Subject: Delivery robot for our campus rounds

Hello,

We run parcel and canteen deliveries on a large campus and want to hand the short trips to a self-driving, four-wheeled delivery robot with an open cargo bin. We need 60 a year.

It carries 50 kg and must take a standard 600 x 400 mm crate, 280 mm high, below the rim of its sides. It keeps a walking pace of 5 km/h on the flat, climbs ramps of 10 degrees, and works a six-hour shift on one charge, standing for about half of it. It has to turn back on a path 1.6 m wide. Now and then a wheel will stall against a kerb under full drive; nothing may bend.

Please stay within 1,300 mm long, 950 mm wide and 1,000 mm high, 90 kg empty, with at least 140 mm under the body. It lives outdoors, rain included.

It must see obstacles ahead and behind, show and speak short messages, and stay online after an emergency stop. People need a stop button within reach at front and rear; the rear one gets hit hard, so allow for 250 N. Parked on a ramp without power, it must stay put. Our staff must be able to push a dead robot away, but passers-by must not be able to set it rolling.

Our docks and hand chargers work at 36 V nominal, 42 V full, 5 A. The dock grips two round pins of 14 mm diameter, 48 mm apart and 362 mm above the ground, over 40 mm of bare length. Its head is 120 mm wide and stands 25 mm above the pins' centres, and bodywork above that may overhang the pins' tips by up to 40 mm.

One technician should reach battery, drives and electronics without taking the bin off.

Regards,
Campus logistics

---

**What a side of the robot has to deliver**

I size for the limit: 90 kg plus 50 kg, 1,373 N on four tyres of 406 mm.

- Ramp of 10 degrees: 1,373 x sin 10° x 0.203 / 2 = 24 N m a side, 28 N m with rolling resistance of 3%.
- Turning on the spot: wheelbase and track are nearly equal, so each tyre slips at about 45 degrees. A side needs µ x 687 N x 0.203 / √2, or 79 N m at µ = 0.8.
- Kerb: one wheel may take the whole torque of its side.

**Turning back in 1.6 m**

| Choice | Option | Result |
|---|---|---|
| Steering | Steered front wheels, 30 degrees | 705 / tan 30° = 1.22 m radius before adding the body; too wide |
| | **Skid steer** | the tyres' outer corners sweep 1.40 m |
| Drive | Motor in each wheel | a stalled wheel has only its own motor |
| | **One motor and two chains a side** | all the side's torque reaches the wheel that grips |
| Body | Steel sheet | about 30 kg of aluminium sheet becomes 59 kg at two thirds of the thickness; roughly 99 to 109 kg in all |
| | **Aluminium sheet** | about 70 to 80 kg in all |

Skid steer also lets the tyres stand 15 mm from the tub, so the body keeps its width. The price is tyre wear and high torque in every turn.

**Gearing under a low axle**

The tub's underside is 160 mm up and the axles 203 mm. An 18-tooth sprocket with its 08B chain would touch the floor, so a large axle sprocket can't help with the reduction. All sprockets have 14 teeth and a planetary gearbox gives the full 40:1.

The motor gives 1.5 N m at 15 A and 3 N m at 30 A. At 90% efficiency that is 54 N m lasting and 108 N m at peak; the gearbox is rated at 110 N m. Ramps are continuous duty. Turns on dry paving are short-time duty. At 3,000 rpm the robot runs 75 / 60 x π x 0.406 = 1.59 m/s.

Motor, gearbox, encoder and brake are 288 mm long and the inner walls stand 356 mm apart, so the two sets lie side by side, their axes 128 mm apart.

**A chain that pulls 3.8 kN**

The kerb case gives 108 / 0.0285, or about 3,785 N. The gearbox's taper roller bearings carry 4 kN, a margin of only 6% if that rating holds at the outer chain. The pull acts 43 mm outside the gearbox face and twists the inner wall about an upright axis. The wall is therefore 6 mm thick, with a flat flange along its top. I estimate 77 MPa in it, still to be tested. The sheet yields at about 190 MPa, but beside a weld at under 100, so the stress there must be worked out first.

Each 20 mm axle runs in two flange bearings, centred about 112 mm apart. The long chain bends it with 3,785 x 0.054 x 0.058 / 0.112 = 106 N m. Over 0.64 cm³ at the key seat that is 165 MPa, before torque and wheel load.

There are no idlers. Each axle slides from 3 mm in to 13 mm out, pushed by jack screws. Closing the chain and taking up wear use the same slots. Sliding plates carry the bearing studs and cover the slots.

**Cargo floor as service door**

The bin is 680 x 522 mm inside and 311 mm deep at the lowest rim. Its floor is a hatch with twelve screws, which stand just outside a centred 600 x 400 mm crate. The opening below is 600 x 392 mm, so the 352 mm wide electronics tray passes, and the battery lifts straight out.

**Head, tail and nose**

The lidar sits under the head's overhang, which shields it; the bin behind it masks its view astern. Two ultrasonic heads look back, two look forward beside a camera. Display, speaker and router are in the head. The docking pins stand under the nose, whose tip leads them by 29 mm.

**Power that stops without going silent**

The pack holds 36 V x 20 Ah = 720 Wh. I budget 67 W for electronics, brakes and conversion, and 41 W for driving half the time: about 110 W, or 6.5 h.

Each stop button opens two loops. One drops contactor and brakes, the other the gate drivers' supply; computer and router stay on. A shunt regulator burns braking current that a full pack refuses.

The power-off brakes hold 2 x 40 = 80 N m a side. A T-handle under the tail releases both by cable, but only after a key has opened its lock.

Motor leads rise through an opening in the tray. Eight leads enter the head through one split gland, so they can be made beforehand with their plugs. Most sockets with different jobs take different plugs. The power box's 36 V inlet and its 12 V outlet for the computer both use XT30. With equal genders the 36 V lead would fit the outlet and put three times their voltage on the 12 V devices, so the inlet needs pins and the outlet sleeves; the model doesn't show them yet.

**Making 60 a year**

This volume suits cut and folded sheet better than moulds or press tools. The body is therefore flat facets and straight folds, mostly with an inside radius of one thickness.

| Pieces | Material | Process |
|---|---|---|
| Tub, deck, bin, panels, fenders | 5052-H32, 1.5 to 2.5 mm | laser, brake; tub, bin and fender ring welded; powder coat |
| Inner walls | 5052-H32, 6 mm | laser, one bend, welded |
| Jack lugs; cross members | 6061-T6; 6063-T6 | sawn, drilled, welded |
| Axles, hubs, sprocket caps | steel C45 | turned; axles and hubs also milled; zinc |
| Docking pins | brass C360 | turned from hexagon bar, nickel |
| Hub caps, pin bushes | acetal | turned |
| Panes, lenses | acrylic | laser |
| Gaskets | EPDM foam | cut |

Wheels, bearings, chains, sprockets, geared motors, battery, sensors, computer and switchgear are bought.

**Order of assembly**

1. Weld and coat the tub, fender ring and bin.
2. Fit axles through their sprockets, then the geared motors. Close the chains and set them with the jack screws.
3. Fit hubs and wheels, then battery and the tray, built aside.
4. Lay on the deck with its fender ring, then bolt down the bin.
5. Plug in and screw on the head and tail panels; close the hatch.

For service the hatch comes off first. The tray lifts out to reach the motors.

**Check against the brief**

| Target | Verdict |
|---|---|
| 1,300 x 950 x 1,000 mm | met: 1,164 x 850 x 902 |
| 90 kg empty | about 70 kg estimated, perhaps 80; to be weighed |
| 140 mm under the body | met: 160 |
| 50 kg; crate 600 x 400 x 280 | space met; loaded hatch to be tested |
| 5 km/h (1.39 m/s) | met at 36 V: 1.59 m/s, even at the motors' full 1.6 N m. On the flat, rolling resistance takes only 4 of 54 N m a side, and 0.1 N m/A is also 0.1 V s/rad, so 30 V give about 30 / 0.1 / 40 x 0.203 = 1.52 m/s before losses; to be tested on a nearly empty pack |
| Ramp of 10 degrees | met: 28 of 54 N m |
| Turn in 1.6 m | width met: 1.40 m; motor heating to be tested |
| Six hours | 6.5 h calculated for a new pack; six hours take 660 of 720 Wh, so a loss of over 8% by age or cold misses them. A larger pack is to be worked out; to be tested on a route |
| Kerb stall | open: axle stress with torque and wheel load, and the inner wall's stress beside its welds, to be worked out, and the gearbox's load to be confirmed by its maker; then to be tested |
| 250 N on rear stop | about 125 MPa calculated, without the rise at the hole's edge, which can double it, past the sheet's yield; the panel needs a backing plate there, then to be tested |
| Hold on ramp unpowered | met: 80 against 24 N m |
| Push when dead, locked to others | lock provided; pushing force to be tested |
| Online after a stop | met by the separate supply |
| Obstacles, messages | equipment provided; coverage to be tested |
| Rain | to be tested |
| Stop buttons in reach | rear: met, about 750 mm up on the tail; front: 790 mm up on the head's right side, reach from the left to be tested |
| Dock and charger | dock: met, pins bare for 48 mm, 29 mm overhang, but for their height: 362 mm is without tyre sag, which must be set against the dock's tolerance, still to be asked; hand chargers: voltage and current met; as the robot's socket has three contacts, each charger's lead needs a new plug, its third contact bridged to minus; that plug isn't in the model yet, and the buyer has still to agree |
| Service with bin on | battery and electronics: met; drives: the motors lie open once the tray is out, but reach to sprocket caps, chains and inner bearings under the deck is to be tested |

These weak spots stay open. The gearbox bearings have little reserve; unless the maker confirms the load, a stronger gearbox is needed. At 140 kg the peak torque runs out at µ = 1.1. There is no suspension beyond the tyres. The encoders sit on the motors, so they don't see the tyres slip in a turn; the software must take the heading from the lidar.

design.py (build123d, millimetres) builds the pieces and their assembly, and ends with product, the parts list, where each made piece names the folder of its shop programs. Its other words: bodies: what moves as one, the first standing still; joins: how the copies of a body hold; joints: a tree, each at 0 in the pose drawn; after: joints that move first; holds_by: the pair that keeps a setting, or hand, or load; stops: copies that meet at the end of a range; couples: gears, screws, belts and cables; rolls: how it runs on the floor; cables: drawn only; order: each copy with the way it comes from, and how far; show: about six seconds of the product at work; along: threaded on before the wire is fixed; carries: the load of its use; yearly: how many are made in a year; spec: the ratings, loads, sizes and flows of such a product; drives: what moves each axis; tools: tool points with their payload; unit: two parts of one bought reducer or screw. Part 1 of 4:

FILE: design.py
"""Four-wheeled skid-steered delivery robot: open cargo bin, sensor head, one geared motor and two chains a side.

x points to the tail, y to the robot's right, z up. The two drive sides are one set of pieces, turned half round.
"""

from itertools import cycle
from math import atan2, cos, degrees, pi, radians, sin, tan

from build123d import *


# Sheet; a bend has one thickness as its inside radius, unless another is named
T_DRIVE, T_WALL, T_TUB, T_BODY, T_SKIN, CORNER_GAP = 6, 3, 2.5, 2, 1.5, 0.5
CLEAR = {3: 3.4, 4: 4.5, 5: 5.5, 6: 6.6, 8: 9, 10: 11}  # clearance holes
CLINCH = {4: (5.4, 7.9, 2), 5: (6.4, 8.7, 2), 6: (8.7, 11, 4)}  # hole, body, height
BLIND_NUT = (8.2, 12.2, 7.8)  # closed end of a blind M6 clinch nut: diameter, height, depth of thread
PANEL_THREAD, PANEL_HOLE = 22, 22.3  # IEC 60947-5-1 mounting hole
BARREL_L, BARREL_FLAT = 14, 10  # threaded length of what is mounted in a panel; the flat that keeps the main switch from turning

# Seals against rain, each as cut and as squeezed
FOAM_T, FOAM_GAP, FOAM_W, FOAM_EYE, SPACER_D = 6, 4, 12, 26, 14  # closed-cell EPDM; spacers in its eyes carry the screws
SEAL_T, SEAL_GAP, SEAL_D, TAPE_T = 1, 0.8, 30, 0.8
SEAM, SEAM_FOAM, SEAM_BAND, SEAM_SPACER = 2, 3, (4, 20), (8, 1.5)  # round a panel: gap, its foam as cut, from and to behind the face; rings under the screws
GLAND_THREAD, GLAND_HOLE, GLAND_NUT, GLAND_L, GLAND_SEAL_D = 16, 16.3, (20, 5), 10, 22  # EN 62444, M16 x 1.5
RISER_THREAD, RISER_HOLE, RISER_NUT, RISER_L, RISER_SEAL_D = 32, 32.3, (41, 7), 11, 42  # M32 x 1.5
HEAD_LEADS, RISER_PCD = (3.5, 5, 3, 3.5, 4, 3.5, 3.5, 5), 17

# Wheels
WHEELBASE, TRACK = 705, 700
TYRE_D, TYRE_W, LUG_H, LUGS, LUG_ARC = 406, 150, 9, 18, 15.5
BEAD_D, RIM_D, RIM_W, RIM_T = 178, 204, 108, 2  # 7 inch rim
RIM_OFFSET, RIM_BORE, WHEEL_PCD = -22, 76.2, 110
AXLE_X, AXLE_Z = WHEELBASE / 2, TYRE_D / 2
WEB_Y = TRACK / 2 + RIM_OFFSET - RIM_T  # where the rim bears on the hub
CAP_D, CAP_L, CAP_ROUND = 84, 34, 4
CAP_TOP, CAP_PLAY, CAP_LEAD, CAP_PRY = 3, 0.4, (0.8, 2), (1.5, 2.5)

# Tub
TUB_X, TUB_Y, TUB_Z, KNEE_Z = 495, 260, 160, 290
UNDERCUT = 60
DECK_Z = 500
TUB_TOP, FLOOR_Z = DECK_Z - T_BODY - FOAM_GAP, TUB_Z + T_TUB
FLOOR_X = TUB_X - (KNEE_Z - TUB_Z) / tan(radians(UNDERCUT))
TUB_INSIDE = TUB_Y - T_TUB
LEDGE, END_LEDGE, GASKET_X, GASKET_Y = 34, 22, 481, 239
WALL_Y, CROSS_TOP, DRAIN_D = 178, 320, 6  # inner walls, and the cross members between them
WALL_TOP, WALL_LOW, WALL_STEP = 322, 250, (200, 270)  # a wall steps down toward the axles
WALL_FLANGE, WALL_BEND = (312, 34), 9  # length and depth of the flange that stiffens it over the gearbox, and its inside radius
HAND_HOLES = [((-197, 228), (84, 76)), ((130, 232), (170, 90))]  # middle and size
TAB_X, TAB_W, TAB_PLAY = 300, 30, 0.4  # the inner walls stand in slots of the floor
CROSS_SIZE, CROSS_WALL = 25, 3
BOLT_X = (-300, -100, 100, 300)
BIN_BOLTS = [(x, s * GASKET_Y) for s in (-1, 1) for x in BOLT_X]
DOCK_Y, DOCK_Z, DOCK_D, DOCK_L = 24, 362, 14, 52
DOCK_STUD, DOCK_THREAD, DOCK_HEX, DOCK_COLLAR = 29, 14, 19, 4  # the stud's length and its threaded part; the collar for a spanner
BUSH_D, BUSH_L, BUSH_HOLE = 30, 6, 12
BUSH_SPIGOT = (BUSH_HOLE - 0.3, 0.8)
LIGHT_LEAD_Z = 405
SWITCH_AT, CHARGE_AT = (-90, 345), (90, 345)  # y and z on the tub's rear face

# Axles, hubs and bearings
AXLE_D, FIT = 20, 0.02
KEY_W, KEY_L, KEY_SEAT, KEY_TOP = 6, 28, 3.5, 12.8  # DIN 6885 A 6 x 6
BEARING_PITCH, BEARING_D, BEARING_END, BEARING_LUG, BEARING_BOSS, BEARING_W = 90, 60, 23, 11, 25.5, 33.3  # UCFL204
RING_D, RING_START, RING_SCREW_Z, AXLE_HOLE = 30, 2.3, 29, 28
AXLE_TRAVEL, STUD_SLOT = (-3, 13), 10.5  # an axle slides in to close its chain, and out as that wears; the whole travel takes up more than two links
STUD_PLATE, BEARING_STUD_L = (137, 44, 20), 35  # length, and width at middle and ends, of the plate that covers a bearing's slots
JACK_LUG, JACK_GAP, JACK_L, JACK_NUT = 16, 6, 40, 3  # the cube that carries a bearing's jack screw, and how far it stands from the housing
JACK_NOSE = (BEARING_PITCH + BEARING_END) / 2
COLLAR_Y, COLLAR_D, HUB_Y = TUB_Y + BEARING_W, 26, 299
AXLE_START, AXLE_END, AXLE_THREAD, RELIEF_D, RELIEF_W = 143, 360, 16, 13, 4
HUB_BOSS_D, HUB_D, HUB_FLANGE, HUB_L = 36, 128, 7, 35
HUB_WAIST, HUB_SCALLOP, HUB_VENT = 42, 100, 4  # radius between the flange's four arms, and of the cuts that part them
SPIGOT_D, SPIGOT_L, NUT_ROOM_D = 76, 14, 68
CAP_GROOVE, CAP_RING = (7, 3.3, 2), (72, 2.5)  # from the flange, width, depth; its O-ring is squeezed by 12%
THREAD_Y = HUB_Y + HUB_L  # where the locknut's washer bears
HUB_KEY_Y = (HUB_Y + THREAD_Y - RELIEF_W) / 2

# Chain drive, ISO 606 08B-1
PITCH, ROLLER_D, CHAIN_INSIDE, CHAIN_W, PLATE_H = 12.7, 8.51, 7.75, 16, 11.8
TEETH, TOOTH_W, TIP_D, SPROCKET_HUB_D, SPROCKET_L = 14, 7.2, 62, 41, 28
SPROCKET_Y = 210.5
ROW = (SPROCKET_L - TOOTH_W) / 2  # each chain runs this far from the sprockets' middle
SLEEVE_D, SLEEVE_WALL, SLEEVE_PLAY = 25, 2, 0.3  # tubes that keep an axle's sprocket in its chain's line
SLEEVES = {"inner": SPROCKET_Y - SPROCKET_L / 2 - WALL_Y + RING_START - SLEEVE_PLAY, "outer": TUB_Y + RING_START - SPROCKET_Y - SPROCKET_L / 2 - SLEEVE_PLAY}
MOTOR_X, MOTOR_Z = -64, 248
CHAINS = {"short": (AXLE_X + MOTOR_X, 60), "long": (AXLE_X - MOTOR_X, 80)}  # reach and links; the strands are 23 and 33 pitches long

# Geared motors
RATIO = 40
GEAR_FLANGE, GEAR_FLANGE_T, GEAR_D, GEAR_L, GEAR_PCD, GEAR_PILOT, GEAR_SHAFT, GEAR_SHAFT_L = 90, 10, 80, 116, 100, 3, 22, 48
MOTOR_SIZE, MOTOR_L, MOTOR_PCD, MOTOR_PILOT, MOTOR_FLANGE_T, MOTOR_SHAFT = 60, 116, 70, 50, 8, 14
GEAR_SHOULDER, END_THREAD, END_TAP = 6, 8, 19  # DIN 332 DR M8 in the shaft's end
SEAT_D, SEAT_BORE, SEAT_EDGE, SEAT_L = 28, GEAR_SHAFT + 0.1, 0.4, SPROCKET_Y - SPROCKET_L / 2 - WALL_Y - GEAR_SHOULDER  # spacer from the shoulder to the sprocket
END_CAP, END_RECESS, KEY_CLEAR = (36, 10), (29, 2.5), 0.5  # the cap bears on the sprocket alone: its recess clears shaft and key, and the key the spacer
ROTOR_D, ENCODER_L, BRAKE_L, BRAKE_D, OUTLET_H = 36, 18, 38, 56, 40
CLAMP_D, CLAMP_L, CLAMP_AT = 36, 12, (12, 5, 11 - GEAR_L)  # the gearbox's clamp hub, and the seat of its screw
OUTLETS = {"phases": 42, "hall": 66, "encoder": MOTOR_L + 7, "brake": MOTOR_L + ENCODER_L + 6}  # behind the motor's face

# Hand release: a T-handle under the tail pulls a lever on each brake, once its lock has been opened by a key
RELEASE_Z, RELEASE_PULL, RELEASE_L, RELEASE_ROD, RELEASE_GRIP = 335, 8, 60, 12, (14, 60, 28)  # the grip's diameter, length and stand-off
RELEASE_FLAT, RELEASE_COLLAR, LOCK_BOSS, LOCK_FACE = 5, 16, (20, 18), 36  # the flat keeps the handle from turning
LOCK_PLUG, LOCK_SPINDLE, LOCK_DOG, DOG_Z = (12, 16), 5, (8, 3, 3), -36  # the dog's reach, width and height, and its place behind the shoulder
LOCK_OPEN, LOCK_HELD = 90, 45  # the key comes out at 0 only, so it stays in while it holds the handle out
LEVER_ARMS, LEVER_W, LEVER_T, LEVER_OFF, BOWDEN_D, BOWDEN_APART = (10, 52), 12, 3, 8, 5, 7  # to the armature and to the cable
LEVER_RATIO = degrees(1 / LEVER_ARMS[1])  # for each millimetre of cable

# Deck, fenders and nose plates
DECK_X, DECK_Y, SKIRT = 500, 270, 33
BEVEL, BEVEL_L, BEVEL_POINT = 47, 41, 62
APRON = (165, 143, 58)  # half length above and below, depth
VENT_X, VENT_PITCH, VENTS, VENT_Z, VENT_SIZE = 18, 22.5, 6, 457, (17, 6)
NOTCH_X, NOTCH_W, NOTCH_H = (254, 395), 18, 20
SKIRT_SCREW_X, SKIRT_SCREW_Z, SKIRT_SLOT = (-435, -224, 224, 435), 481, 7
FENDER_Z, FENDER_IN, FENDER_OUT, FENDER_X = 463, 264, 402, 499
DIP_X, DIP_Z, DIP_SLOPE = 92, 363, 50
ARCH_X = DIP_X + (FENDER_Z - DIP_Z) / tan(radians(DIP_SLOPE))
HANGER, HANGER_X, HANGER_Y = (250, 30, 31), sum(SKIRT_SCREW_X[2:]) / 2, DECK_Y - T_BODY  # length, foot and height of the angles that carry the fenders
HANGER_STUD, HANGER_PLAY, HANGER_NOTCH = (100, 14), 1.5, 3.5  # along and out from the skirt's inside; play each way; the fender's edge there
NOSE_X, NOSE_SLOPE, NOSE_L, NOSE_POINT = 521, 45, 38, 86  # the same plate at the tail
RIB_Y, RIB_EDGE, RIB_FOOT = 85, (12, 72), 372  # ribs of the tub behind nose and tail: from and to down the slope, lowest point
STAY_L, STAY_FOOT, STAY_TIP = 132, 68, 14  # under each fender's dip
BUFFER_L, BUFFER_H, BUFFER_T, BUFFER_GAP = 50, 9, 2, 1.6  # rubber channel on their edges; its back as made and as squeezed
LIGHT_Y, LIGHT_AT, LIGHT_V, LIGHT_W = 54, 46, 7, 13
LENS = (136, 32, 3)
LIDAR_X, LIDAR_SIZE, LIDAR_H, LIDAR_HEAD_D, LIDAR_HEAD_H, LIDAR_SCREW_Y = -461, 50, 48, 44, 34, 18
LIDAR_EYE, LIDAR_EYE_DEPTH = 10, 7
CRADLE = (56, 86, 15)
RISER_X, TAIL_LEAD_Y, LIDAR_LEAD, LIDAR_OUTLET = 370, 32, (-420, 12), 38  # cable ways through the deck, and into the lidar
TAIL_LEADS = [(RISER_X, s * TAIL_LEAD_Y) for s in (0, 1, -1)]
RISER_WINDOW, LAP_BEAD = (50, 440, 10), 3  # in the bin's floor: length, width, corner; the sealant round it
HATCH_X, HATCH_Y, HATCH_END_Y, HATCH_RIM = 313, 209, 70, FOAM_EYE / 2  # the line of the service hatch's screws
HATCH_SCREWS = [(x, s * HATCH_Y) for s in (-1, 1) for x in BOLT_X] + [(s * HATCH_X, y) for s in (-1, 1) for y in (-HATCH_END_Y, HATCH_END_Y)]
HATCH_TOP = DECK_Z + FOAM_GAP + T_TUB

# Bin
BIN_Y, BIN_TOP, FOOT_X, SHELF_Z, CARGO_X = 263, 900, 405, 597.5, 340
BIN_INSIDE, CARGO_Z = BIN_Y - T_BODY, DECK_Z + T_BODY
SHOULDER_Z, RAIL_X, RAIL_Z = 868, 212, 818
HEAD_X, CREASE_Z, RAKE = -500, 680, 11
PANEL_Z, PANEL_TOP = SHELF_Z + T_BODY + SEAM, BIN_TOP - T_SKIN - SEAM
TAIL_X, TAIL_LEAN = 508, 3
BROW_X = HEAD_X + (BIN_TOP - CREASE_Z) * tan(radians(RAKE))
STERN_X = TAIL_X + (BIN_TOP - PANEL_Z) * tan(radians(TAIL_LEAN))
SLOT_AT, SLOT_STEP, SLOT_SIZE, SLOT_SLANT = (165, 566), (52, 82), (150, 22), 20
PORT_D, PORT_PITCH = 52, 117
PANEL_Y, PANEL_LIP, PANEL_SCREW_IN = BIN_INSIDE - SEAM, 22, 13
FACE_H, BROW_H, TAIL_H = CREASE_Z - PANEL_Z, (PANEL_TOP - CREASE_Z) / cos(radians(RAKE)), (PANEL_TOP - PANEL_Z) / cos(radians(TAIL_LEAN))
FACE_SCREW, BROW_SCREW, TAIL_SCREWS = 39, 108, (37, 229)
WINDOW, WINDOW_AT, PANE_LAP, PANE_T = (186, 118), 110, 7, 3
PANE_SIZE = (WINDOW[0] + 2 * PANE_LAP, WINDOW[1] + 2 * PANE_LAP)
SONAR_Y, SENSOR_AT, SONAR_D, SONAR_EYE, CAMERA_HOLE = 214, 46, 36, 15, 18
VISOR_X, VISOR_L, VISOR_LIP, VISOR_TAPER = (-342, 396), 168, 32, 48
WELL_NUT, WELL_FLANGE, WELL_GAP, WELL_HOLE = (8, 12), (11, 1.5), 1.3, 7.9  # rubber nuts for the visors; their flanges as made and as squeezed
WELL_BULGE, WELL_INSERT = (10, 4), (6, 5)
VISOR_Y = BIN_Y + WELL_GAP + T_SKIN
VISOR_NOTCH = (205, 120, 82)  # half width at the mouth and the root, depth
VISOR_SCREWS, VISOR_SCREW_Z = (15, 62), 883
ANTENNAS = [(-429, 20), (-357, 7)]  # x and lean
ANTENNA_Z, ANTENNA_OUT, ANTENNA_L, ANTENNA_D, SMA_THREAD, SMA_HOLE = 690, 33, 163, 15, 6.35, 6.5  # 1/4-36 UNS

# Inside the head and tail
DISPLAY_AT = TAPE_T + PANE_T + 0.4  # its glass, behind the panel
DISPLAY_STUDS = [(x, WINDOW_AT + y) for x in (-110, 110) for y in (-50, 50)]
HAT_W, HAT_L, HAT_H, HAT_EAR, HAT_STUD, HAT_OPENING = 44, 36, 20, 17, 31, 24
CAMERA_BOARD, CAMERA_PITCH, CAMERA_SPACER, CAMERA_L, CAMERA_PANE = 32, 28, 2, 15.5, 30
CAMERA_EARS, CAMERA_LOCK = (22, 4, 4), (4, 9.5, 7)  # the lens holder's ears; diameter, reach and height of the boss for its lock screw
ROUTER_AT, ROUTER, ROUTER_STUD = (-130, 690), (100, 80, 26), 57
SPEAKER_AT, SPEAKER_D, SPEAKER_STUD = (-452, 130), 50, 32
EAR_T = 5  # mounting ears of display, router and speaker
STOP_AT, HEAD_STOP_AT = 150, (-400, 790)  # up the rear panel, a hand's length under the cap; x and z on the head's right side

# Battery and electronics
BATTERY_X, BATTERY, PACK_PLAY, CRADLE_LIP = 250, (86, 236, 130), 0.5, 25  # it lifts straight out through the hatch
PACK_Z, PACK_HANDLE, PACK_SOCKET, PACK_SOCKET_Y = FLOOR_Z + T_BODY, (16, 120, 30), (14, 24, 8), -88
PACK_PAD = (BATTERY[0] - 10, BATTERY[1] - 20)
STRAP_X, STRAP_W, STRAP_FOOT, STRAP_STUD_Y = 27, 25, 22, 134
SHUNT_X, SHUNT, SHUNT_STUD_Y = -255, (64, 110, 26), 64  # the shunt regulator lies on the tub's floor, which cools it
TRAY_X, TRAY_Y, TRAY_LIP, TRAY_Z = 190, 176, 15, CROSS_TOP + T_BODY
TRAY_SCREW_X, TRAY_SCREW_Y = 176, (-140, 140, 18)  # the third holds a cable clip
TRAY_SCREWS = [(s * TRAY_SCREW_X, -s * y) for y in TRAY_SCREW_Y for s in (-1, 1)]
CLIP_BORES, CLIP_W, CLIP_T, CLIP_TAIL = (18, 10), 12, 1.5, 9
AISLE_X, AISLE = -10, (200, 72, 20)  # opening for the motors' leads: length, width, corner
BOX_X, BOX_Y, BOX, BOX_FOOT = -70, 103, (158, 112, 33), 16
BOX_BEND, BOX_SEAM = 4.5, (71, 102, 0.3)  # inside radius of a cover's rounded ends; place, length and width of the line along each
BOX_SCREWS = [(x, y) for x in (-88, 88) for y in (-36, 36)]
BOARD, BOARD_Z, BOARD_GAP = (150, 106, 1.6), 10, 0.5
BOARD_Y = (BOARD[1] - BOX[1]) / 2  # the board's front edge, with its sockets, is flush with the box's face
BOARD_HOLES = [(x, y) for x in (-71, 0, 71) for y in (-28, 48)]
BRIDGE_X, FET_Y = (-46, 48), -12  # the driver's left and right bridge
HEAT_BLOCK, GAP_PAD_T = (44, 20, 8), 2.5  # under each bridge; the pad on it is squeezed by 20%
COMPUTER_AT, COMPUTER, VESA = (108, 98), (120, 114, 48), 100  # VESA MIS-D 100
TRAY_WINDOWS = [((BOX_X, -BOX_Y), (130, 80)), (COMPUTER_AT, (84, 84))]  # under the power box and the computer
CONTACTOR_AT, CONTACTOR_D, CONTACTOR_H, CONTACTOR_PITCH = (75, -100), 40, 52, 56
FUSE_AT, FUSE_PITCH, FUSE_STUD = (146, -100), 76, 15  # MIDI fuse, studs 30 apart
CHARGE_FUSE_AT, CHARGE_FUSE_PITCH, CHARGE_FUSE_TAB = (114, -100), 56, 16
PRECHARGE_FUSE_AT = (75, -155)  # the same holder, across the tray beside the contactor
MINUS_AT, MINUS_PITCH, MINUS_H = (40, -100), 40, 28  # the stud on which all negative leads meet
# Each lead ends in a keyed plug (Amass XT and MR, JST PH, XA, XH and VH): width and height of the notch for its socket
PLUGS = {"XT60": (17, 11), "MR30": (17, 11), "XT30": (14, 11), "VH4": (17.5, 12), "XA4": (14, 9),
         **{f"PH{pins}": (2 * pins + 5, 6.5) for pins in (2, 3, 4, 5, 6, 8, 9)}, **{f"XH{pins}": (2.5 * pins + 4, 8) for pins in (2, 3, 4)}}
DRIVER_SOCKETS = {
    "supply": (-65, "XT60", 1), "left phases": (-46, "MR30", 1), "left hall": (-28, "PH5", 1), "left encoder": (-10, "PH6", 1),
    "computer": (6, "PH3", 1), "right encoder": (22, "PH6", 1), "right hall": (40, "PH5", 1), "right phases": (58, "MR30", 1),
    "stop link": (-22, "PH8", -1), "left sonar": (-2, "PH4", -1), "right sonar": (16, "PH4", -1), "rear sonars": (37, "PH9", -1)}
POWER_SOCKETS = {
    "supply": (-66, "XT30", 1), "charge": (-48, "VH4", 1), "contactor": (-31.5, "XH3", 1), "tail stop": (-17, "XH4", 1), "head stop": (-1, "XA4", 1),
    "right brake": (12.5, "XH2", 1), "left brake": (23.5, "XH2", 1), "stop link": (41, "PH8", 1), "computer": (62, "XT30", 1),
    "tail light": (30.5, "PH2", -1), "head light": (40, "PH2", -1), "head": (49.5, "PH2", -1)}
BASE_LIPS = ((-75, -36), (57, 75))  # close the face under the board, beside the lower sockets

ON_FLOOR = (Align.CENTER, Align.CENTER, Align.MIN)
HANGING = (Align.CENTER, Align.CENTER, Align.MAX)
UNDERSIDE = Plane((0, 0, 0), (1, 0, 0), (0, 0, -1))
FLIP = Rot(180, 0, 0)


# ---------------------------------------------------------------- features

def folded(face, at, heading, angle):
    """The plane of a flange that leaves `face` at `at` toward `heading`: x along the fold, y away from it."""
    return Plane(face.location * Pos(*at) * Rot(Z=heading - 90) * Rot(X=-angle))


def flange(face, at, heading, width, angle, outline, t, corner=0, relief=2, inside=None):
    """Edge flange with bend reliefs. Sizes go to the sharp corner of `face`, behind which the metal lies; a positive
    angle folds away from the viewer. outline: a depth, or the flange's corners. Returns the flange's plane."""
    edge, leaf = folded(face, at, heading, 0), folded(face, at, heading, angle)
    radius = (inside or t) + t if angle > 0 else -(inside or t)
    setback = radius * tan(radians(angle / 2))
    with BuildSketch(edge) as room:
        with Locations((0, -setback)):
            Rectangle(width, setback + 5, align=(Align.CENTER, Align.MIN))
        with Locations(*[(s * (width + relief) / 2, -setback - t) for s in (-1, 1)]):
            Rectangle(relief, setback + t + 5, align=(Align.CENTER, Align.MIN))
    extrude(room.sketch, -t, mode=Mode.SUBTRACT)
    with BuildSketch(folded(edge, (0, -setback), 90, -90)) as section:
        Rectangle(width, t, align=(Align.CENTER, Align.MAX))
    revolve(section.sketch, Axis(edge.from_local_coords((0, -setback, -radius)), edge.x_dir * (-1 if angle > 0 else 1)), abs(angle))
    with BuildSketch(leaf) as shape:
        if isinstance(outline, list):
            Polygon(*outline, align=None)
        else:
            Rectangle(width, outline, align=(Align.CENTER, Align.MIN))
        if corner:
            fillet([v for v in shape.vertices() if v.Y > setback + 2 * corner], corner)
        with Locations((0, setback)):
            Rectangle(4 * width, 2 * setback + 1, align=(Align.CENTER, Align.MAX), mode=Mode.SUBTRACT)
    extrude(shape.sketch, -t, dir=leaf.z_dir)
    return leaf


def holes(face, points, d, depth):
    """Round holes into `face`."""
    with Locations(face), Locations(*points):
        Cylinder(d / 2, depth, align=HANGING, mode=Mode.SUBTRACT)


def turned(*points):
    """A body of revolution about z through the points (radius, z)."""
    with BuildSketch(Plane.XZ) as section:
        Polygon(*points, align=None)
    revolve(section.sketch, Axis.Z)


def mirrored(*points):
    """An outline that is symmetric about y, from its right half."""
    return [*points, *[(-x, y) for x, y in reversed(points) if x]]


def square(pitch_d):
    """Four points on the diagonals of a pitch circle."""
    return [(pitch_d / 2 * cos(radians(a)), pitch_d / 2 * sin(radians(a))) for a in (45, 135, 225, 315)]


def make_gasket(length, width, corner, screws):
    """Foam ring along a line of screws, with an eye round each one's spacer."""
    with BuildPart() as gasket:
        with BuildSketch():
            RectangleRounded(length + FOAM_W, width + FOAM_W, corner + FOAM_W / 2)
            RectangleRounded(length - FOAM_W, width - FOAM_W, corner - FOAM_W / 2, mode=Mode.SUBTRACT)
            with Locations(*screws):
                Circle(FOAM_EYE / 2)
                Circle(SPACER_D / 2, mode=Mode.SUBTRACT)
        extrude(amount=FOAM_T)
    return gasket.part


def key_seat(z, d=AXLE_D):
    """Keyway in a shaft along z, open toward +y."""
    with BuildSketch(Plane((0, d / 2 - KEY_SEAT, z), (0, 0, 1), (0, 1, 0))) as seat:
        SlotOverall(KEY_L, KEY_W)
    extrude(seat.sketch, KEY_W, mode=Mode.SUBTRACT)


def bearing_slots():
    """Slots for both axles and their bearings' studs, in the sketch of a wall."""
    low, high = AXLE_TRAVEL
    with GridLocations(WHEELBASE + low + high, 0, 2, 1), Locations((0, AXLE_Z)):
        SlotCenterToCenter(high - low, AXLE_HOLE, mode=Mode.SUBTRACT)
        with Locations(*BEARING_STUDS):
            SlotCenterToCenter(high - low, STUD_SLOT, mode=Mode.SUBTRACT)


# ---------------------------------------------------------------- tub

TUB_OUTLINE = mirrored((FLOOR_X, TUB_Z), (TUB_X, KNEE_Z), (TUB_X, TUB_TOP))
BEARING_STUDS = [(s * BEARING_PITCH / 2, 0) for s in (-1, 1)]
GEAR_BOLTS = [(MOTOR_X + x, MOTOR_Z + z) for x, z in square(GEAR_PCD)]
STRAP_STUDS = [(BATTERY_X + x, y) for x in (-STRAP_X, STRAP_X) for y in (-STRAP_STUD_Y, STRAP_STUD_Y)]
SHUNT_STUDS = [(SHUNT_X, s * SHUNT_STUD_Y) for s in (-1, 1)]


def make_tub_floor():
    """Floor, undercuts and both end faces in one strip."""
    width, slope = 2 * TUB_INSIDE, (KNEE_Z - TUB_Z) / sin(radians(UNDERCUT))
    with BuildPart() as floor:
        with BuildSketch(UNDERSIDE):
            Rectangle(2 * FLOOR_X, width)
            with Locations(*STRAP_STUDS, *SHUNT_STUDS):
                Circle(5 / 2, mode=Mode.SUBTRACT)
            with GridLocations(2 * TAB_X, 2 * WALL_Y + T_DRIVE, 2, 2):
                Rectangle(TAB_W + TAB_PLAY, T_DRIVE + TAB_PLAY, mode=Mode.SUBTRACT)
            with GridLocations(WHEELBASE, 2 * SPROCKET_Y, 2, 2):  # drains of the chain bays
                Circle(DRAIN_D / 2, mode=Mode.SUBTRACT)
            with GridLocations(2 * RISER_X, 0, 2, 1):  # and of the middle bay, under the glands
                Circle(DRAIN_D / 2, mode=Mode.SUBTRACT)
        extrude(amount=-T_TUB)
        for end, heading in ((-1, 180), (1, 0)):
            undercut = flange(UNDERSIDE, (end * FLOOR_X, 0), heading, width, UNDERCUT, slope, T_TUB)
            face = flange(undercut, (0, slope), 90, width, 90 - UNDERCUT, TUB_TOP - KNEE_Z, T_TUB)
            flange(face, (0, TUB_TOP - KNEE_Z), 90, width, 90, END_LEDGE, T_TUB)
            holes(face, [(0, LIGHT_LEAD_Z - KNEE_Z)], GLAND_HOLE, T_TUB)
            if end < 0:
                holes(face, [(s * DOCK_Y, DOCK_Z - KNEE_Z) for s in (-1, 1)], BUSH_HOLE, T_TUB)
            else:
                holes(face, [(CHARGE_AT[0], CHARGE_AT[1] - KNEE_Z), (0, RELEASE_Z - KNEE_Z)], PANEL_HOLE, T_TUB)
                with BuildSketch(Plane((TUB_X, SWITCH_AT[0], SWITCH_AT[1] - TUB_Z), (0, 1, 0), (1, 0, 0))):
                    Circle(PANEL_HOLE / 2)
                    with Locations((0, BARREL_FLAT + 0.2)):
                        Rectangle(PANEL_HOLE, PANEL_HOLE, align=(Align.CENTER, Align.MIN), mode=Mode.SUBTRACT)
                extrude(amount=-T_TUB, mode=Mode.SUBTRACT)
    return floor.part


def make_tub_side():
    """Side wall with the outer bearings' slots; its ledge carries the deck."""
    with BuildPart() as side:
        with BuildSketch() as blank:
            Polygon(*TUB_OUTLINE, align=None)
            fillet(blank.vertices(), 2 * T_TUB)
            bearing_slots()
        extrude(amount=-T_TUB)
        ledge = flange(Plane.XY, (0, TUB_TOP), 90, 2 * (TUB_X - END_LEDGE - CORNER_GAP), 90, LEDGE, T_TUB)
        holes(ledge, [(x, TUB_Y - GASKET_Y) for x in BOLT_X], CLINCH[6][0], T_TUB)
    return side.part


def make_inner_wall():
    """Bounds the chain bay, and carries gearbox and inner bearings. Its flange leads the chains' overhung pull to the cross members."""
    length, depth = WALL_FLANGE
    with BuildPart() as wall:
        with BuildSketch() as blank:
            Polygon(*TUB_OUTLINE, align=None)
            offset(amount=-T_TUB, kind=Kind.INTERSECTION)
            fillet(blank.vertices(), 10)
            Polygon(*mirrored((TUB_X, 0), (TUB_X, WALL_LOW), (WALL_STEP[1], WALL_LOW), (WALL_STEP[0], WALL_TOP)), align=None, mode=Mode.INTERSECT)
            with Locations((-TAB_X, FLOOR_Z), (TAB_X, FLOOR_Z)):
                Rectangle(TAB_W, 2 * T_TUB)
            bearing_slots()
            with Locations((MOTOR_X, MOTOR_Z)):
                Circle(GEAR_D / 2 + 0.2, mode=Mode.SUBTRACT)
            with Locations(*GEAR_BOLTS):
                Circle(CLINCH[6][0] / 2, mode=Mode.SUBTRACT)
            for middle, size in HAND_HOLES:
                with Locations(middle):
                    SlotOverall(*size, mode=Mode.SUBTRACT)
        extrude(amount=-T_DRIVE)
        flange(Plane.XY, (0, WALL_TOP), 90, length, -90, depth, T_DRIVE, relief=T_DRIVE, inside=WALL_BEND)
    return wall.part


JACK_WAY = Plane((0, 0, JACK_LUG / 2), (0, 1, 0), (1, 0, 0))


def make_jack_lug():
    """Carries the screw that pushes a bearing along its slots; z = 0 is the wall."""
    with BuildPart() as lug:
        Box(JACK_LUG, JACK_LUG, JACK_LUG, align=ON_FLOOR)
        holes(JACK_WAY.offset(JACK_LUG / 2), [(0, 0)], 6, JACK_LUG)
    return lug.part


def make_stud_plate():
    """Lies in the chain bay behind a bearing and slides with it; it carries both studs, and keeps the slots shut."""
    length, middle, end = STUD_PLATE
    with BuildPart() as plate:
        with BuildSketch() as blank:
            Polygon(*mirrored((middle / 2, -middle / 2), (length / 2, -end / 2), (length / 2, end / 2), (middle / 2, middle / 2)), align=None)
            fillet([v for v in blank.vertices() if abs(v.X) > middle], end / 2 - 1)
            Circle(AXLE_HOLE / 2, mode=Mode.SUBTRACT)
            with Locations(*BEARING_STUDS):
                Circle(10 / 2, mode=Mode.SUBTRACT)
        extrude(amount=T_WALL)
    return plate.part


CROSS_HOLES = [(TRAY_X - TRAY_SCREW_X, -y) for y in TRAY_SCREW_Y]


def make_cross_member():
    """Angle that ties the inner walls together and carries the tray."""
    with BuildPart() as angle:
        with BuildSketch(Plane.XZ):
            Rectangle(CROSS_SIZE, CROSS_WALL, align=Align.MIN)
            Rectangle(CROSS_WALL, CROSS_SIZE, align=Align.MIN)
        extrude(amount=WALL_Y, both=True)
        holes(UNDERSIDE, [(x, -y) for x, y in CROSS_HOLES], CLINCH[5][0], CROSS_WALL)
    return angle.part


def make_deck_gasket():
    return make_gasket(2 * GASKET_X, 2 * GASKET_Y, FOAM_W, BIN_BOLTS)


def make_docking_pin():
    """Charging contact with a hexagon collar and an M6 stud."""
    with BuildPart() as pin:
        Cylinder(DOCK_D / 2, DOCK_L, align=ON_FLOOR)
        chamfer(pin.edges().sort_by(Axis.Z)[-1], 2)
        Cylinder(6 / 2, DOCK_STUD, align=HANGING)
        chamfer(pin.edges().sort_by(Axis.Z)[0], 0.8)
        with BuildSketch():
            RegularPolygon(DOCK_HEX / 2, 6, major_radius=False)
        extrude(amount=DOCK_COLLAR)
    return pin.part


def make_pin_bush():
    """Insulates a docking pin, one on each side of the tub's face."""
    with BuildPart() as bush:
        Cylinder(BUSH_D / 2, BUSH_L, align=ON_FLOOR)
        Cylinder(BUSH_SPIGOT[0] / 2, BUSH_SPIGOT[1], align=HANGING)
        Hole(CLEAR[6] / 2)
    return bush.part


# ---------------------------------------------------------------- wheels and axles

def make_tyre():
    """Hollow carcass with three staggered rows of blocks."""
    crown, side, seat = TYRE_D / 2, TYRE_W / 2, BEAD_D / 2
    shoulder, groove, bead = (crown - 54, side), 4, RIM_W / 2

    def casing(wall):
        with BuildLine() as line:
            Spline((RIM_D / 2, bead - wall), (shoulder[0] - 8, side - 3 - wall), (crown - 27 - wall, 53 - wall), (crown - LUG_H - wall, 0),
                   tangents=((1, 0.9), (0, -1)))
            Polyline((RIM_D / 2, bead - wall), (seat, bead - wall), (seat, 0), (crown - LUG_H - wall, 0))
            mirror(about=Plane.XZ)
        return [e for e in line.edges() if not (e.geom_type == GeomType.LINE and abs(e.center().Y) < 0.01)]

    with BuildPart() as tyre:
        with BuildSketch(Plane.XZ):
            make_face(casing(0))
            make_face(casing(6), mode=Mode.SUBTRACT)
        revolve(axis=Axis.Z)
        for low, high, turn in ((-side, -22 - groove, 0), (groove - 22, 22 - groove, 180 / LUGS), (22 + groove, side, 0)):
            with BuildPart(mode=Mode.PRIVATE) as block:
                with BuildSketch(Plane.XZ):
                    with Locations((shoulder[0] - 6, 0)):
                        Ellipse(crown - shoulder[0] + 6, side + 1)
                    make_face(casing(3), mode=Mode.SUBTRACT)
                    with Locations((shoulder[0], low)):
                        Rectangle(crown, high - low, align=Align.MIN, mode=Mode.INTERSECT)
                revolve(axis=Axis.Z, revolution_arc=LUG_ARC)
            with PolarLocations(0, LUGS, turn):
                add(block.part)
    return tyre.part


def make_rim():
    """Two pressed halves, back to back."""
    well, seat, bead = WHEEL_PCD / 2 + 16, BEAD_D / 2, RIM_W / 2
    with BuildPart() as rim:
        for s in (1, -1):
            foot = RIM_OFFSET + s * RIM_T
            with BuildSketch(Plane.XZ) as half:
                Polygon((RIM_BORE / 2, RIM_OFFSET), (well + RIM_T, RIM_OFFSET), (well + 7 + RIM_T, RIM_OFFSET + s * 8), (seat - 6, s * 36),
                        (seat, s * 42), (seat, s * bead), (RIM_D / 2 - 2, s * bead), (RIM_D / 2, s * (bead + 7)), (RIM_D / 2 - RIM_T, s * (bead + 7)),
                        (RIM_D / 2 - 2 - RIM_T, s * (bead + RIM_T)), (seat - RIM_T, s * (bead + RIM_T)), (seat - RIM_T, s * 43),
                        (seat - 6 - RIM_T, s * 37), (well + 7, RIM_OFFSET + s * 9), (well + 1, foot), (RIM_BORE / 2, foot), align=None)
            revolve(axis=Axis.Z)
        holes(Plane.XY, square(WHEEL_PCD), CLEAR[8], RIM_W)
    return rim.part


VALVE_AT = Pos(BEAD_D / 2 - 9.2, 0, 22) * Rot(Y=-90 + 3.9)


def make_valve():
    with BuildPart() as valve:
        turned((0, 0), (6, 0), (4, 12), (4, 15), (4.5, 15), (4.5, 23), (0, 23))
    return valve.part


def make_axle():
    """Live axle; z is the distance from the robot's middle."""
    seat, step = (AXLE_D - FIT) / 2, THREAD_Y - RELIEF_W
    with BuildPart() as axle:
        turned((0, AXLE_START), (seat - 1, AXLE_START), (seat, AXLE_START + 1), (seat, COLLAR_Y), (COLLAR_D / 2, COLLAR_Y), (COLLAR_D / 2, HUB_Y),
               (seat, HUB_Y), (seat, step - 0.5), (seat - 0.5, step), (RELIEF_D / 2, step), (RELIEF_D / 2, THREAD_Y),
               (AXLE_THREAD / 2, THREAD_Y), (AXLE_THREAD / 2, AXLE_END - 1.5), (AXLE_THREAD / 2 - 1.5, AXLE_END), (0, AXLE_END))
        key_seat(SPROCKET_Y)
        key_seat(HUB_KEY_Y)
    return axle.part


HUB_FACE, VENT_AT = WEB_Y - HUB_Y, (0, -(HUB_BOSS_D + NUT_ROOM_D) / 4)


def make_hub():
    """Keyed steel flange with four arms, which centres and carries the rim; a hole in its web vents and drains the cap."""
    back, top, (start, width, depth) = HUB_FACE - HUB_FLANGE, HUB_FACE + SPIGOT_L, CAP_GROOVE
    bore, boss, room, spigot = AXLE_D / 2, HUB_BOSS_D / 2, NUT_ROOM_D / 2, SPIGOT_D / 2
    with BuildPart() as hub:
        turned((bore + 0.6, 0), (boss - 1, 0), (boss, 1), (boss, back - 4), (boss + 4, back),
               (HUB_D / 2 - 1, back), (HUB_D / 2, back + 1), (HUB_D / 2, HUB_FACE - 1), (HUB_D / 2 - 1, HUB_FACE), (spigot, HUB_FACE),
               (spigot, HUB_FACE + start), (spigot - depth, HUB_FACE + start), (spigot - depth, HUB_FACE + start + width),
               (spigot, HUB_FACE + start + width), (spigot, top - 1), (spigot - 1, top), (room, top), (room, HUB_FACE), (boss, HUB_FACE), (boss, HUB_L),
               (bore, HUB_L), (bore, 0.6))
        with PolarLocations(HUB_WAIST + HUB_SCALLOP, 4):
            Cylinder(HUB_SCALLOP, top, align=ON_FLOOR, mode=Mode.SUBTRACT)
        with Locations((0, KEY_TOP / 2, 0)):
            Box(KEY_W, KEY_TOP, HUB_L, align=ON_FLOOR, mode=Mode.SUBTRACT)
        holes(Plane.XY.offset(HUB_FACE), square(WHEEL_PCD), 8, HUB_FLANGE)
        holes(Plane.XY.offset(HUB_FACE), [VENT_AT], HUB_VENT, HUB_FLANGE)
    return hub.part


def make_inner_sleeve():
    return make_ring(SLEEVE_D - 2 * SLEEVE_WALL, SLEEVE_D, SLEEVES["inner"])


def make_outer_sleeve():
    return make_ring(SLEEVE_D - 2 * SLEEVE_WALL, SLEEVE_D, SLEEVES["outer"])


CAP_BORE = SPIGOT_D + CAP_PLAY


def make_hub_cap():
    """Red cap over the axle nut; it is pushed on over the hub's O-ring, and prised off by the notch that runs round its mouth."""
    bore, (notch, notch_h) = CAP_BORE / 2, CAP_PRY
    with BuildPart() as cap:
        turned((bore + CAP_LEAD[0], 0), (CAP_D / 2 - notch, 0), (CAP_D / 2 - notch, notch_h), (CAP_D / 2, notch_h), (CAP_D / 2, CAP_L), (0, CAP_L),
               (0, CAP_L - CAP_TOP), (bore, CAP_L - CAP_TOP), (bore, CAP_LEAD[1]))
        fillet(cap.edges().sort_by(Axis.Z)[-1], CAP_ROUND)
    return cap.part


def make_bearing_housing():
    """Two-bolt flange with the outer ring."""
    with BuildPart() as housing:
        with BuildSketch():
            Circle(BEARING_D / 2)
            with GridLocations(BEARING_PITCH, 0, 2, 1):
                Circle(BEARING_END / 2)
            make_hull()
        extrude(amount=BEARING_LUG)
        Cylinder(BEARING_D / 2 - 2, BEARING_BOSS, align=ON_FLOOR)
        chamfer(housing.edges().sort_by(Axis.Z)[-1], 2)
        Hole(RING_D / 2 + 0.05)
        with GridLocations(BEARING_PITCH, 0, 2, 1):
            Hole(12 / 2)
    return housing.part


RING_SCREWS = [Rot(Z=a) * Pos(0, (AXLE_D - FIT) / 2 + 5, RING_SCREW_Z) * Rot(X=-90) for a in (-60, 60)]


def make_bearing_ring():
    """Extended inner ring with two set screws."""
    with BuildPart() as ring:
        turned((AXLE_D / 2, RING_START), (RING_D / 2, RING_START), (RING_D / 2, BEARING_W), (AXLE_D / 2, BEARING_W))
        with Locations(*RING_SCREWS):
            Cylinder(6 / 2, 12, mode=Mode.SUBTRACT)
    return ring.part


def make_key():
    with BuildPart() as key:
        with BuildSketch(Plane((0, AXLE_D / 2 - KEY_SEAT, 0), (0, 0, 1), (0, 1, 0))):
            SlotOverall(KEY_L, KEY_W)
        extrude(amount=KEY_W)
    return key.part


# ---------------------------------------------------------------- chain drive

SPROCKET_SCREW = Pos(0, AXLE_D / 2 - KEY_SEAT + KEY_W + 8, 0) * Rot(X=-90)
ON_GEAR_SHAFT = Pos(Y=(GEAR_SHAFT - AXLE_D) / 2)  # key and set screw lie so much further out
PITCH_RADIUS = PITCH / 2 / sin(pi / TEETH)


def chain_teeth(rows):
    """Toothed discs at the heights `rows`; a gap lies on +y."""
    with BuildSketch(*[Plane.XY.offset(z) for z in rows]) as discs:
        Circle(TIP_D / 2)
        with PolarLocations(PITCH_RADIUS, TEETH, 90):
            Circle(ROLLER_D / 2 + 0.1, mode=Mode.SUBTRACT)
            Polygon((-1.8, -3.9), (5, -7), (5, 7), (-1.8, 3.9), align=None, mode=Mode.SUBTRACT)
    extrude(discs.sketch, TOOTH_W / 2, both=True)


def make_sprocket(rows=(-ROW,), bore=AXLE_D):
    """Finished bore, chamfered, with keyway and set screw."""
    with BuildPart() as sprocket:
        half = SPROCKET_L / 2
        Cylinder(SPROCKET_HUB_D / 2, SPROCKET_L)
        chain_teeth(rows)
        with Locations(Plane.XY.offset(half), UNDERSIDE.offset(half)):
            CounterSinkHole(bore / 2, bore / 2 + 0.8, counter_sink_angle=90)
        with Locations((0, (bore - AXLE_D) / 2)):
            Box(KEY_W, KEY_TOP, SPROCKET_L, align=(Align.CENTER, Align.MIN, Align.CENTER), mode=Mode.SUBTRACT)
            with Locations(SPROCKET_SCREW):
                Cylinder(6 / 2, 18, mode=Mode.SUBTRACT)
    return sprocket.part


def make_double_sprocket():
    return make_sprocket((-ROW, ROW), GEAR_SHAFT)


def make_sprocket_spacer():
    with BuildPart() as spacer:
        Cylinder(SEAT_D / 2, SEAT_L, align=ON_FLOOR)
        Hole(SEAT_BORE / 2)
        chamfer(spacer.edges().filter_by(GeomType.CIRCLE).group_by(SortBy.RADIUS)[0], SEAT_EDGE)
    return spacer.part


def make_sprocket_cap():
    """Clamps the drive sprocket and its spacer against the shaft's shoulder; z = 0 bears on the sprocket."""
    (d, height), (recess_d, recess), bore = END_CAP, END_RECESS, CLEAR[END_THREAD] / 2
    with BuildPart() as cap:
        turned((recess_d / 2, 0), (d / 2, 0), (d / 2, height - 1), (d / 2 - 1, height), (bore, height), (bore, recess), (recess_d / 2, recess))
    return cap.part


def chain_pins(reach, links):
    """The pins of a chain that runs from the drive sprocket (the origin) toward -x, round the axle's sprocket and back.
    Both sprockets have a gap on +y, as each strand is a whole number of pitches long."""
    drive, axle, strand, pins = Vector(), Vector(-reach, AXLE_Z - MOTOR_Z), (links - TEETH) // 2, []
    for here, there, side in ((drive, axle, -1), (axle, drive, 1)):
        seats = [here + Vector(0, side * PITCH_RADIUS).rotate(Axis.Z, k * 360 / TEETH) for k in range(TEETH // 2 + 1)]
        pins += seats + [seats[-1] + (there - here) * k / strand for k in range(1, strand)]
    return [(pin.X, pin.Y) for pin in pins]


def make_chain(name):  # inner plates, outer plates and connecting link are one
    """Rollers between two rows of waisted plates."""
    pins = chain_pins(*CHAINS[name])
    with BuildPart() as chain:
        with BuildSketch(Plane.XY.offset(CHAIN_INSIDE / 2), Plane.XY.offset(-CHAIN_W / 2)):
            with Locations(*[Location(((a[0] + b[0]) / 2, (a[1] + b[1]) / 2), degrees(atan2(b[1] - a[1], b[0] - a[0]))) for a, b in zip(pins, pins[1:] + pins[:1])]):
                Rectangle(PITCH - 4, 8)
            with Locations(*pins):
                Circle(PLATE_H / 2)
        extrude(amount=(CHAIN_W - CHAIN_INSIDE) / 2)
        with Locations(*pins):
            Cylinder(ROLLER_D / 2, CHAIN_INSIDE)
    return chain.part


CLAMP_SCREW = Pos(*CLAMP_AT) * Rot(X=-90)


def make_gearbox_housing():
    """z = 0 is the face that bears on the inner wall."""
    with BuildPart() as housing:
        with BuildSketch():
            RectangleRounded(GEAR_FLANGE, GEAR_FLANGE, 8)
            with Locations(*square(GEAR_PCD)):
                Circle(CLEAR[6] / 2, mode=Mode.SUBTRACT)
        extrude(amount=-GEAR_FLANGE_T)
        turned((0, GEAR_PILOT), (GEAR_D / 2 - 0.5, GEAR_PILOT), (GEAR_D / 2, GEAR_PILOT - 0.5), (GEAR_D / 2, 20 - GEAR_L), (0, 20 - GEAR_L))
        with BuildSketch(Plane.XY.offset(-GEAR_L)):
            RectangleRounded(MOTOR_SIZE + 2, MOTOR_SIZE + 2, 7)
            with Locations(*square(MOTOR_PCD)):
                Circle(5 / 2, mode=Mode.SUBTRACT)
        extrude(amount=20)
        Hole(25.1 / 2)
        holes(UNDERSIDE.offset(GEAR_L), [(0, 0)], MOTOR_PILOT, 4)
        holes(UNDERSIDE.offset(GEAR_L), [(0, 0)], CLAMP_D + 4, 19)
        with Locations(CLAMP_SCREW):
            Cylinder(4.5, MOTOR_SIZE, align=ON_FLOOR, mode=Mode.SUBTRACT)
    return housing.part

def make_gearbox_output():
    with BuildPart() as output:
        turned((0, -GEAR_L / 2), (12.5, -GEAR_L / 2), (12.5, GEAR_SHOULDER), (GEAR_SHAFT / 2, GEAR_SHOULDER), (GEAR_SHAFT / 2, GEAR_SHAFT_L - 1),
               (GEAR_SHAFT / 2 - 1, GEAR_SHAFT_L), (0, GEAR_SHAFT_L))
        key_seat(SPROCKET_Y - WALL_Y + KEY_CLEAR, GEAR_SHAFT)
        holes(Plane.XY.offset(GEAR_SHAFT_L), [(0, 0)], END_THREAD, END_TAP)
    return output.part


def make_gearbox_input():
    """Slit clamp hub with the sun gear's shaft."""
    back = CLAMP_AT[2] - CLAMP_L / 2
    with BuildPart() as sun:
        turned((MOTOR_SHAFT / 2, back), (CLAMP_D / 2, back), (CLAMP_D / 2, back + CLAMP_L), (12.5, back + CLAMP_L), (12.5, -GEAR_L / 2 - 0.5),
               (0, -GEAR_L / 2 - 0.5), (0, 32 - GEAR_L), (MOTOR_SHAFT / 2, 32 - GEAR_L))
        with Locations((CLAMP_D / 4, 0, back)):
            Box(CLAMP_D / 2, 1.5, 2 * CLAMP_L, align=ON_FLOOR, mode=Mode.SUBTRACT)
        with Locations(CLAMP_SCREW):
            Cylinder(3.8, CLAMP_D, align=ON_FLOOR, mode=Mode.SUBTRACT)
            Cylinder(CLEAR[4] / 2, CLAMP_AT[1], align=HANGING, mode=Mode.SUBTRACT)
            Cylinder(4 / 2, CLAMP_D, align=HANGING, mode=Mode.SUBTRACT)
    return sun.part


def outlet(name, d):
    """A socket on top of the motor."""
    with Locations(Pos(0, OUTLET_H, -OUTLETS[name]) * Rot(X=-90)):
        Cylinder(d / 2, OUTLET_H - BRAKE_D / 2 + 3, align=HANGING)


def make_motor_stator():
    """z = 0 is the face that bears on the gearbox."""
    with BuildPart() as stator:
        with BuildSketch():
            RectangleRounded(MOTOR_SIZE, MOTOR_SIZE, 7)
            with Locations(*square(MOTOR_PCD)):
                Circle(CLEAR[5] / 2, mode=Mode.SUBTRACT)
        extrude(amount=-MOTOR_FLANGE_T)
        with BuildSketch(Plane.XY.offset(-MOTOR_FLANGE_T)):
            RegularPolygon(MOTOR_SIZE / 2, 8, major_radius=False, rotation=22.5)
        extrude(amount=MOTOR_FLANGE_T - MOTOR_L)
        Cylinder(MOTOR_PILOT / 2, 3, align=ON_FLOOR)
        outlet("phases", 18)
        outlet("hall", 12)
        Hole(MOTOR_SHAFT / 2 + 0.05)
        holes(Plane.XY.offset(-14), [(0, 0)], ROTOR_D + 1, MOTOR_L - 28)
    return stator.part


def make_motor_rotor():
    tail = -MOTOR_L - ENCODER_L - BRAKE_L + 6
    with BuildPart() as rotor:
        turned((0, 30), (MOTOR_SHAFT / 2, 30), (MOTOR_SHAFT / 2, -14.1), (ROTOR_D / 2, -14.1), (ROTOR_D / 2, 14.1 - MOTOR_L),
               (MOTOR_SHAFT / 2, 14.1 - MOTOR_L), (MOTOR_SHAFT / 2, -MOTOR_L), (5, -MOTOR_L), (5, -MOTOR_L - 8), (20, -MOTOR_L - 8),
               (20, -MOTOR_L - 9), (5, -MOTOR_L - 9), (5, tail + 6), (22, tail + 6), (22, tail), (0, tail))  # with code disc and brake disc
    return rotor.part


def make_motor_encoder():
    with BuildPart() as encoder:
        with Locations((0, 0, -MOTOR_L)):
            Cylinder(BRAKE_D / 2 + 1, ENCODER_L, align=HANGING)
        outlet("encoder", 10)
        holes(Plane.XY.offset(-MOTOR_L), [(0, 0)], 44, 12)
        Hole(6)
    return encoder.part


LEVER_PIVOT = Pos(0, -LEVER_ARMS[0], -MOTOR_L - ENCODER_L - BRAKE_L - LEVER_OFF)


def make_motor_brake():
    """With the fork for its release lever, and the arm on which the cable's sheath ends."""
    face, cable = -MOTOR_L - ENCODER_L, -sum(LEVER_ARMS)
    with BuildPart() as brake:
        turned((6, face), (BRAKE_D / 2, face), (BRAKE_D / 2, face - BRAKE_L + 2), (BRAKE_D / 2 - 2, face - BRAKE_L), (0, face - BRAKE_L),
               (0, face - BRAKE_L + 5.8), (23, face - BRAKE_L + 5.8), (23, face - BRAKE_L + 12.2), (6, face - BRAKE_L + 12.2))
        outlet("brake", 10)
        with Locations(LEVER_PIVOT):
            with Locations((0, 0, LEVER_OFF)), GridLocations(LEVER_W + 4.2, 0, 2, 1):
                Box(4, 10, LEVER_OFF + 5, align=HANGING)
            Cylinder(4.1 / 2, LEVER_W + 10, rotation=(0, 90, 0), mode=Mode.SUBTRACT)
        with Locations((0, 2 - BRAKE_D / 2, face - 2)):
            Box(14, 8 - cable - BRAKE_D / 2, 4, align=(Align.CENTER, Align.MAX, Align.MAX))
        holes(Plane.XY.offset(face), [(0, cable)], BOWDEN_D + 0.2, 6)
        holes(UNDERSIDE.offset(BRAKE_L - face), [(0, 0)], 7, 4)
    return brake.part


def make_brake_lever():
    """Its pin lifts the armature against the brake's springs, which also return it; the origin is its pivot."""
    short, long = LEVER_ARMS
    with BuildPart() as lever:
        with BuildSketch():
            with Locations((0, (short - long) / 2)):
                SlotCenterToCenter(short + long, LEVER_W, rotation=90)
        extrude(amount=LEVER_T / 2, both=True)
        Cylinder(4 / 2, LEVER_W + 8, rotation=(0, 90, 0))
        with Locations((0, short)):
            Cylinder(3 / 2, LEVER_OFF + 3, align=ON_FLOOR)
    return lever.part


def dog_room(z, height, start):
    """Cuts the room that the lock's dog sweeps from the angle `start` until the lock is open."""
    reach, width, _ = LOCK_DOG
    with BuildSketch(Plane.XY.offset(z)) as room:
        with Locations(Rot(Z=start), Rot(Z=LOCK_OPEN)):
            Rectangle(2 * reach, width + 2 * FIT, align=(Align.MIN, Align.CENTER))
        if start < LOCK_OPEN:
            Polygon((0, 0), *[(2 * reach * cos(radians(a)), 2 * reach * sin(radians(a))) for a in (start, LOCK_OPEN)], align=None)
        Circle(reach + 0.2, mode=Mode.INTERSECT)
    extrude(room.sketch, height, mode=Mode.SUBTRACT)


def make_release_housing():
    """Holds the handle's switch; z = 0 is its shoulder. One pocket locks the handle in and one holds it out, and a groove joins them."""
    rod, collar, stop, dog = RELEASE_ROD / 2 + 0.05, RELEASE_COLLAR / 2 + 0.1, 8 + RELEASE_PULL - RELEASE_L, LOCK_DOG[2]
    with BuildPart() as housing:
        turned((0, -RELEASE_L), (10, -RELEASE_L), (10, -BARREL_L), (PANEL_THREAD / 2, -BARREL_L), (PANEL_THREAD / 2, 0), (SEAL_D / 2, 0), (SEAL_D / 2, 3),
               (rod, 3), (rod, stop), (collar, stop), (collar, 4 - RELEASE_L), (0, 4 - RELEASE_L))
        with Locations((0, -RELEASE_FLAT - 0.05, stop)):
            Box(RELEASE_ROD, 2, 3 - stop, align=(Align.CENTER, Align.MAX, Align.MIN))
        for z, height, start in ((DOG_Z, dog, 0), (DOG_Z, dog + RELEASE_PULL, LOCK_OPEN), (DOG_Z + RELEASE_PULL, dog, LOCK_HELD)):
            dog_room(z - FIT, height + 2 * FIT, start)
        holes(UNDERSIDE.offset(RELEASE_L), [(s * BOWDEN_APART / 2, 0) for s in (-1, 1)], BOWDEN_D + 0.2, 4)
    return housing.part


def make_release_handle():
    """The lock sits in the middle of its grip; the lock's dog stands out through a window in its rod."""
    (d, length, off), (boss_d, boss_l), rod, collar = RELEASE_GRIP, LOCK_BOSS, RELEASE_ROD / 2, RELEASE_COLLAR / 2
    foot, face = 8 - RELEASE_L, Plane.XY.offset(LOCK_FACE)
    with BuildPart() as handle:
        with Locations((0, 0, off)):
            Cylinder(d / 2, length, rotation=(0, 90, 0))
        fillet(handle.edges().filter_by(GeomType.CIRCLE), 3)
        turned((0, foot - 4), (collar, foot - 4), (collar, foot), (rod, foot), (rod, LOCK_FACE - boss_l), (boss_d / 2, LOCK_FACE - boss_l), (boss_d / 2, LOCK_FACE), (0, LOCK_FACE))
        with Locations((0, -RELEASE_FLAT, foot)):
            Box(RELEASE_ROD, 2, LOCK_FACE - boss_l - foot, align=(Align.CENTER, Align.MAX, Align.MIN), mode=Mode.SUBTRACT)
        holes(face, [(0, 0)], LOCK_PLUG[0] + 0.1, LOCK_PLUG[1])
        holes(face, [(0, 0)], LOCK_SPINDLE + 0.1, LOCK_FACE - DOG_Z + 2.5)
        dog_room(DOG_Z - FIT, LOCK_DOG[2] + 2 * FIT, 0)
    return handle.part


def make_release_lock():  # the tumblers and the key, which the service crew keeps, are left out
    """Plug with its keyway, spindle and dog."""
    plug_d, plug_l = LOCK_PLUG
    with BuildPart() as lock:
        with BuildSketch(Plane.XY.offset(DOG_Z)):
            Rectangle(*LOCK_DOG[:2], align=(Align.MIN, Align.CENTER))
            Circle(LOCK_DOG[0], mode=Mode.INTERSECT)
        extrude(amount=LOCK_DOG[2])
        with Locations((0, 0, LOCK_FACE)):
            Cylinder(plug_d / 2, plug_l, align=HANGING)
            Cylinder(LOCK_SPINDLE / 2, LOCK_FACE - DOG_Z + 2, align=HANGING)
            Box(2, 7, plug_l - 2, align=HANGING, mode=Mode.SUBTRACT)
    return lock.part


# ---------------------------------------------------------------- deck and fenders

def make_deck():
    """Lid of the tub, with notched, slotted skirts and pointed bevels."""
    run, drop = BEVEL_L * cos(radians(BEVEL)), SKIRT
    notches = [p for x in reversed(NOTCH_X) for p in ((x + NOTCH_W / 2, drop), (x + 1.5, drop - NOTCH_H), (x - 1.5, drop - NOTCH_H), (x - NOTCH_W / 2, drop))]
    slant = lambda depth: DECK_X + depth / tan(radians(BEVEL))
    with BuildPart() as deck:
        with BuildSketch():
            Rectangle(2 * DECK_X, 2 * DECK_Y)
            RectangleRounded(2 * (HATCH_X - HATCH_RIM), 2 * (HATCH_Y - HATCH_RIM), HATCH_RIM, mode=Mode.SUBTRACT)
            for points, d in ((BIN_BOLTS, CLEAR[6] + 1.4), (HATCH_SCREWS, CLINCH[6][0]), ([(-RISER_X, 0)], RISER_HOLE), ([*TAIL_LEADS, LIDAR_LEAD], GLAND_HOLE),
                              ([(LIDAR_X, s * LIDAR_SCREW_Y) for s in (-1, 1)], CLEAR[3])):
                with Locations(*points):
                    Circle(d / 2, mode=Mode.SUBTRACT)
        extrude(amount=-T_BODY)
        for s in (-1, 1):
            outline = mirrored((DECK_X, 0), (DECK_X + run, drop - 3), (DECK_X + run, drop), *notches, (APRON[0], drop), (APRON[1], APRON[2]))
            skirt = flange(Plane.XY, (0, s * DECK_Y), s * 90, 2 * (DECK_X - 4), 90, outline, T_BODY, relief=10)
            with BuildSketch(skirt):
                with Locations(*[(x, DECK_Z - SKIRT_SCREW_Z) for x in SKIRT_SCREW_X]):
                    SlotOverall(SKIRT_SLOT, CLEAR[4])
                with Locations(*[Location((e * (VENT_X + k * VENT_PITCH), DECK_Z - VENT_Z), -e * 45) for e in (-1, 1) for k in range(VENTS)]):
                    SlotOverall(*VENT_SIZE)
            extrude(amount=-T_BODY, mode=Mode.SUBTRACT)
        for s in (-1, 1):
            half = DECK_Y - T_BODY - CORNER_GAP
            outline = mirrored((half - 4, 0), (half - 4, 8), (half, 8), (half, BEVEL_L), (0, BEVEL_POINT))
            flange(Plane.XY, (s * DECK_X, 0), 90 - s * 90, 2 * (half - 4), BEVEL, outline, T_BODY, 4)
    return deck.part


def make_hatch():
    """The cargo floor. It lifts out for battery, fuses, boxes, motors and chains, while deck and bin stay on."""
    with BuildPart() as hatch:
        with BuildSketch():
            RectangleRounded(2 * (HATCH_X + HATCH_RIM), 2 * (HATCH_Y + HATCH_RIM), 2 * HATCH_RIM)
            with Locations(*HATCH_SCREWS):
                Circle(CLEAR[6] / 2 + 0.2, mode=Mode.SUBTRACT)
        extrude(amount=-T_TUB)
    return hatch.part


def make_hatch_gasket():
    return make_gasket(2 * HATCH_X, 2 * HATCH_Y, HATCH_RIM, HATCH_SCREWS)


HANGER_STUDS = [(s * HANGER_STUD[0], -HANGER_STUD[1]) for s in (-1, 1)]


def make_fender():
    """Left fender, with the dip's top at z = 0 and its inner edge at y = 0."""
    width, slope, top = FENDER_OUT - FENDER_IN, (FENDER_Z - DIP_Z) / sin(radians(DIP_SLOPE)), FENDER_X - ARCH_X
    with BuildPart() as fender:
        with BuildSketch():
            Rectangle(2 * DIP_X, width, align=(Align.CENTER, Align.MAX))
        extrude(amount=-T_BODY)
        for s in (-1, 1):
            ramp = flange(Plane.XY, (s * DIP_X, -width / 2), 90 - s * 90, width, -DIP_SLOPE, slope, T_BODY)
            flange(ramp, (0, slope), 90, width, DIP_SLOPE, top, T_BODY)
        with BuildSketch(Plane((0, FENDER_IN - HANGER_Y, FENDER_Z - DIP_Z))):
            with GridLocations(2 * HANGER_X, 0, 2, 1):
                with Locations((0, -HANGER_NOTCH)):
                    RectangleRounded(HANGER[0] + 2 * HANGER_PLAY, HANGER[1], 1, align=(Align.CENTER, Align.MIN))
                with Locations(*HANGER_STUDS):
                    Circle(5 / 2)
        extrude(amount=-T_BODY, mode=Mode.SUBTRACT)
    return fender.part
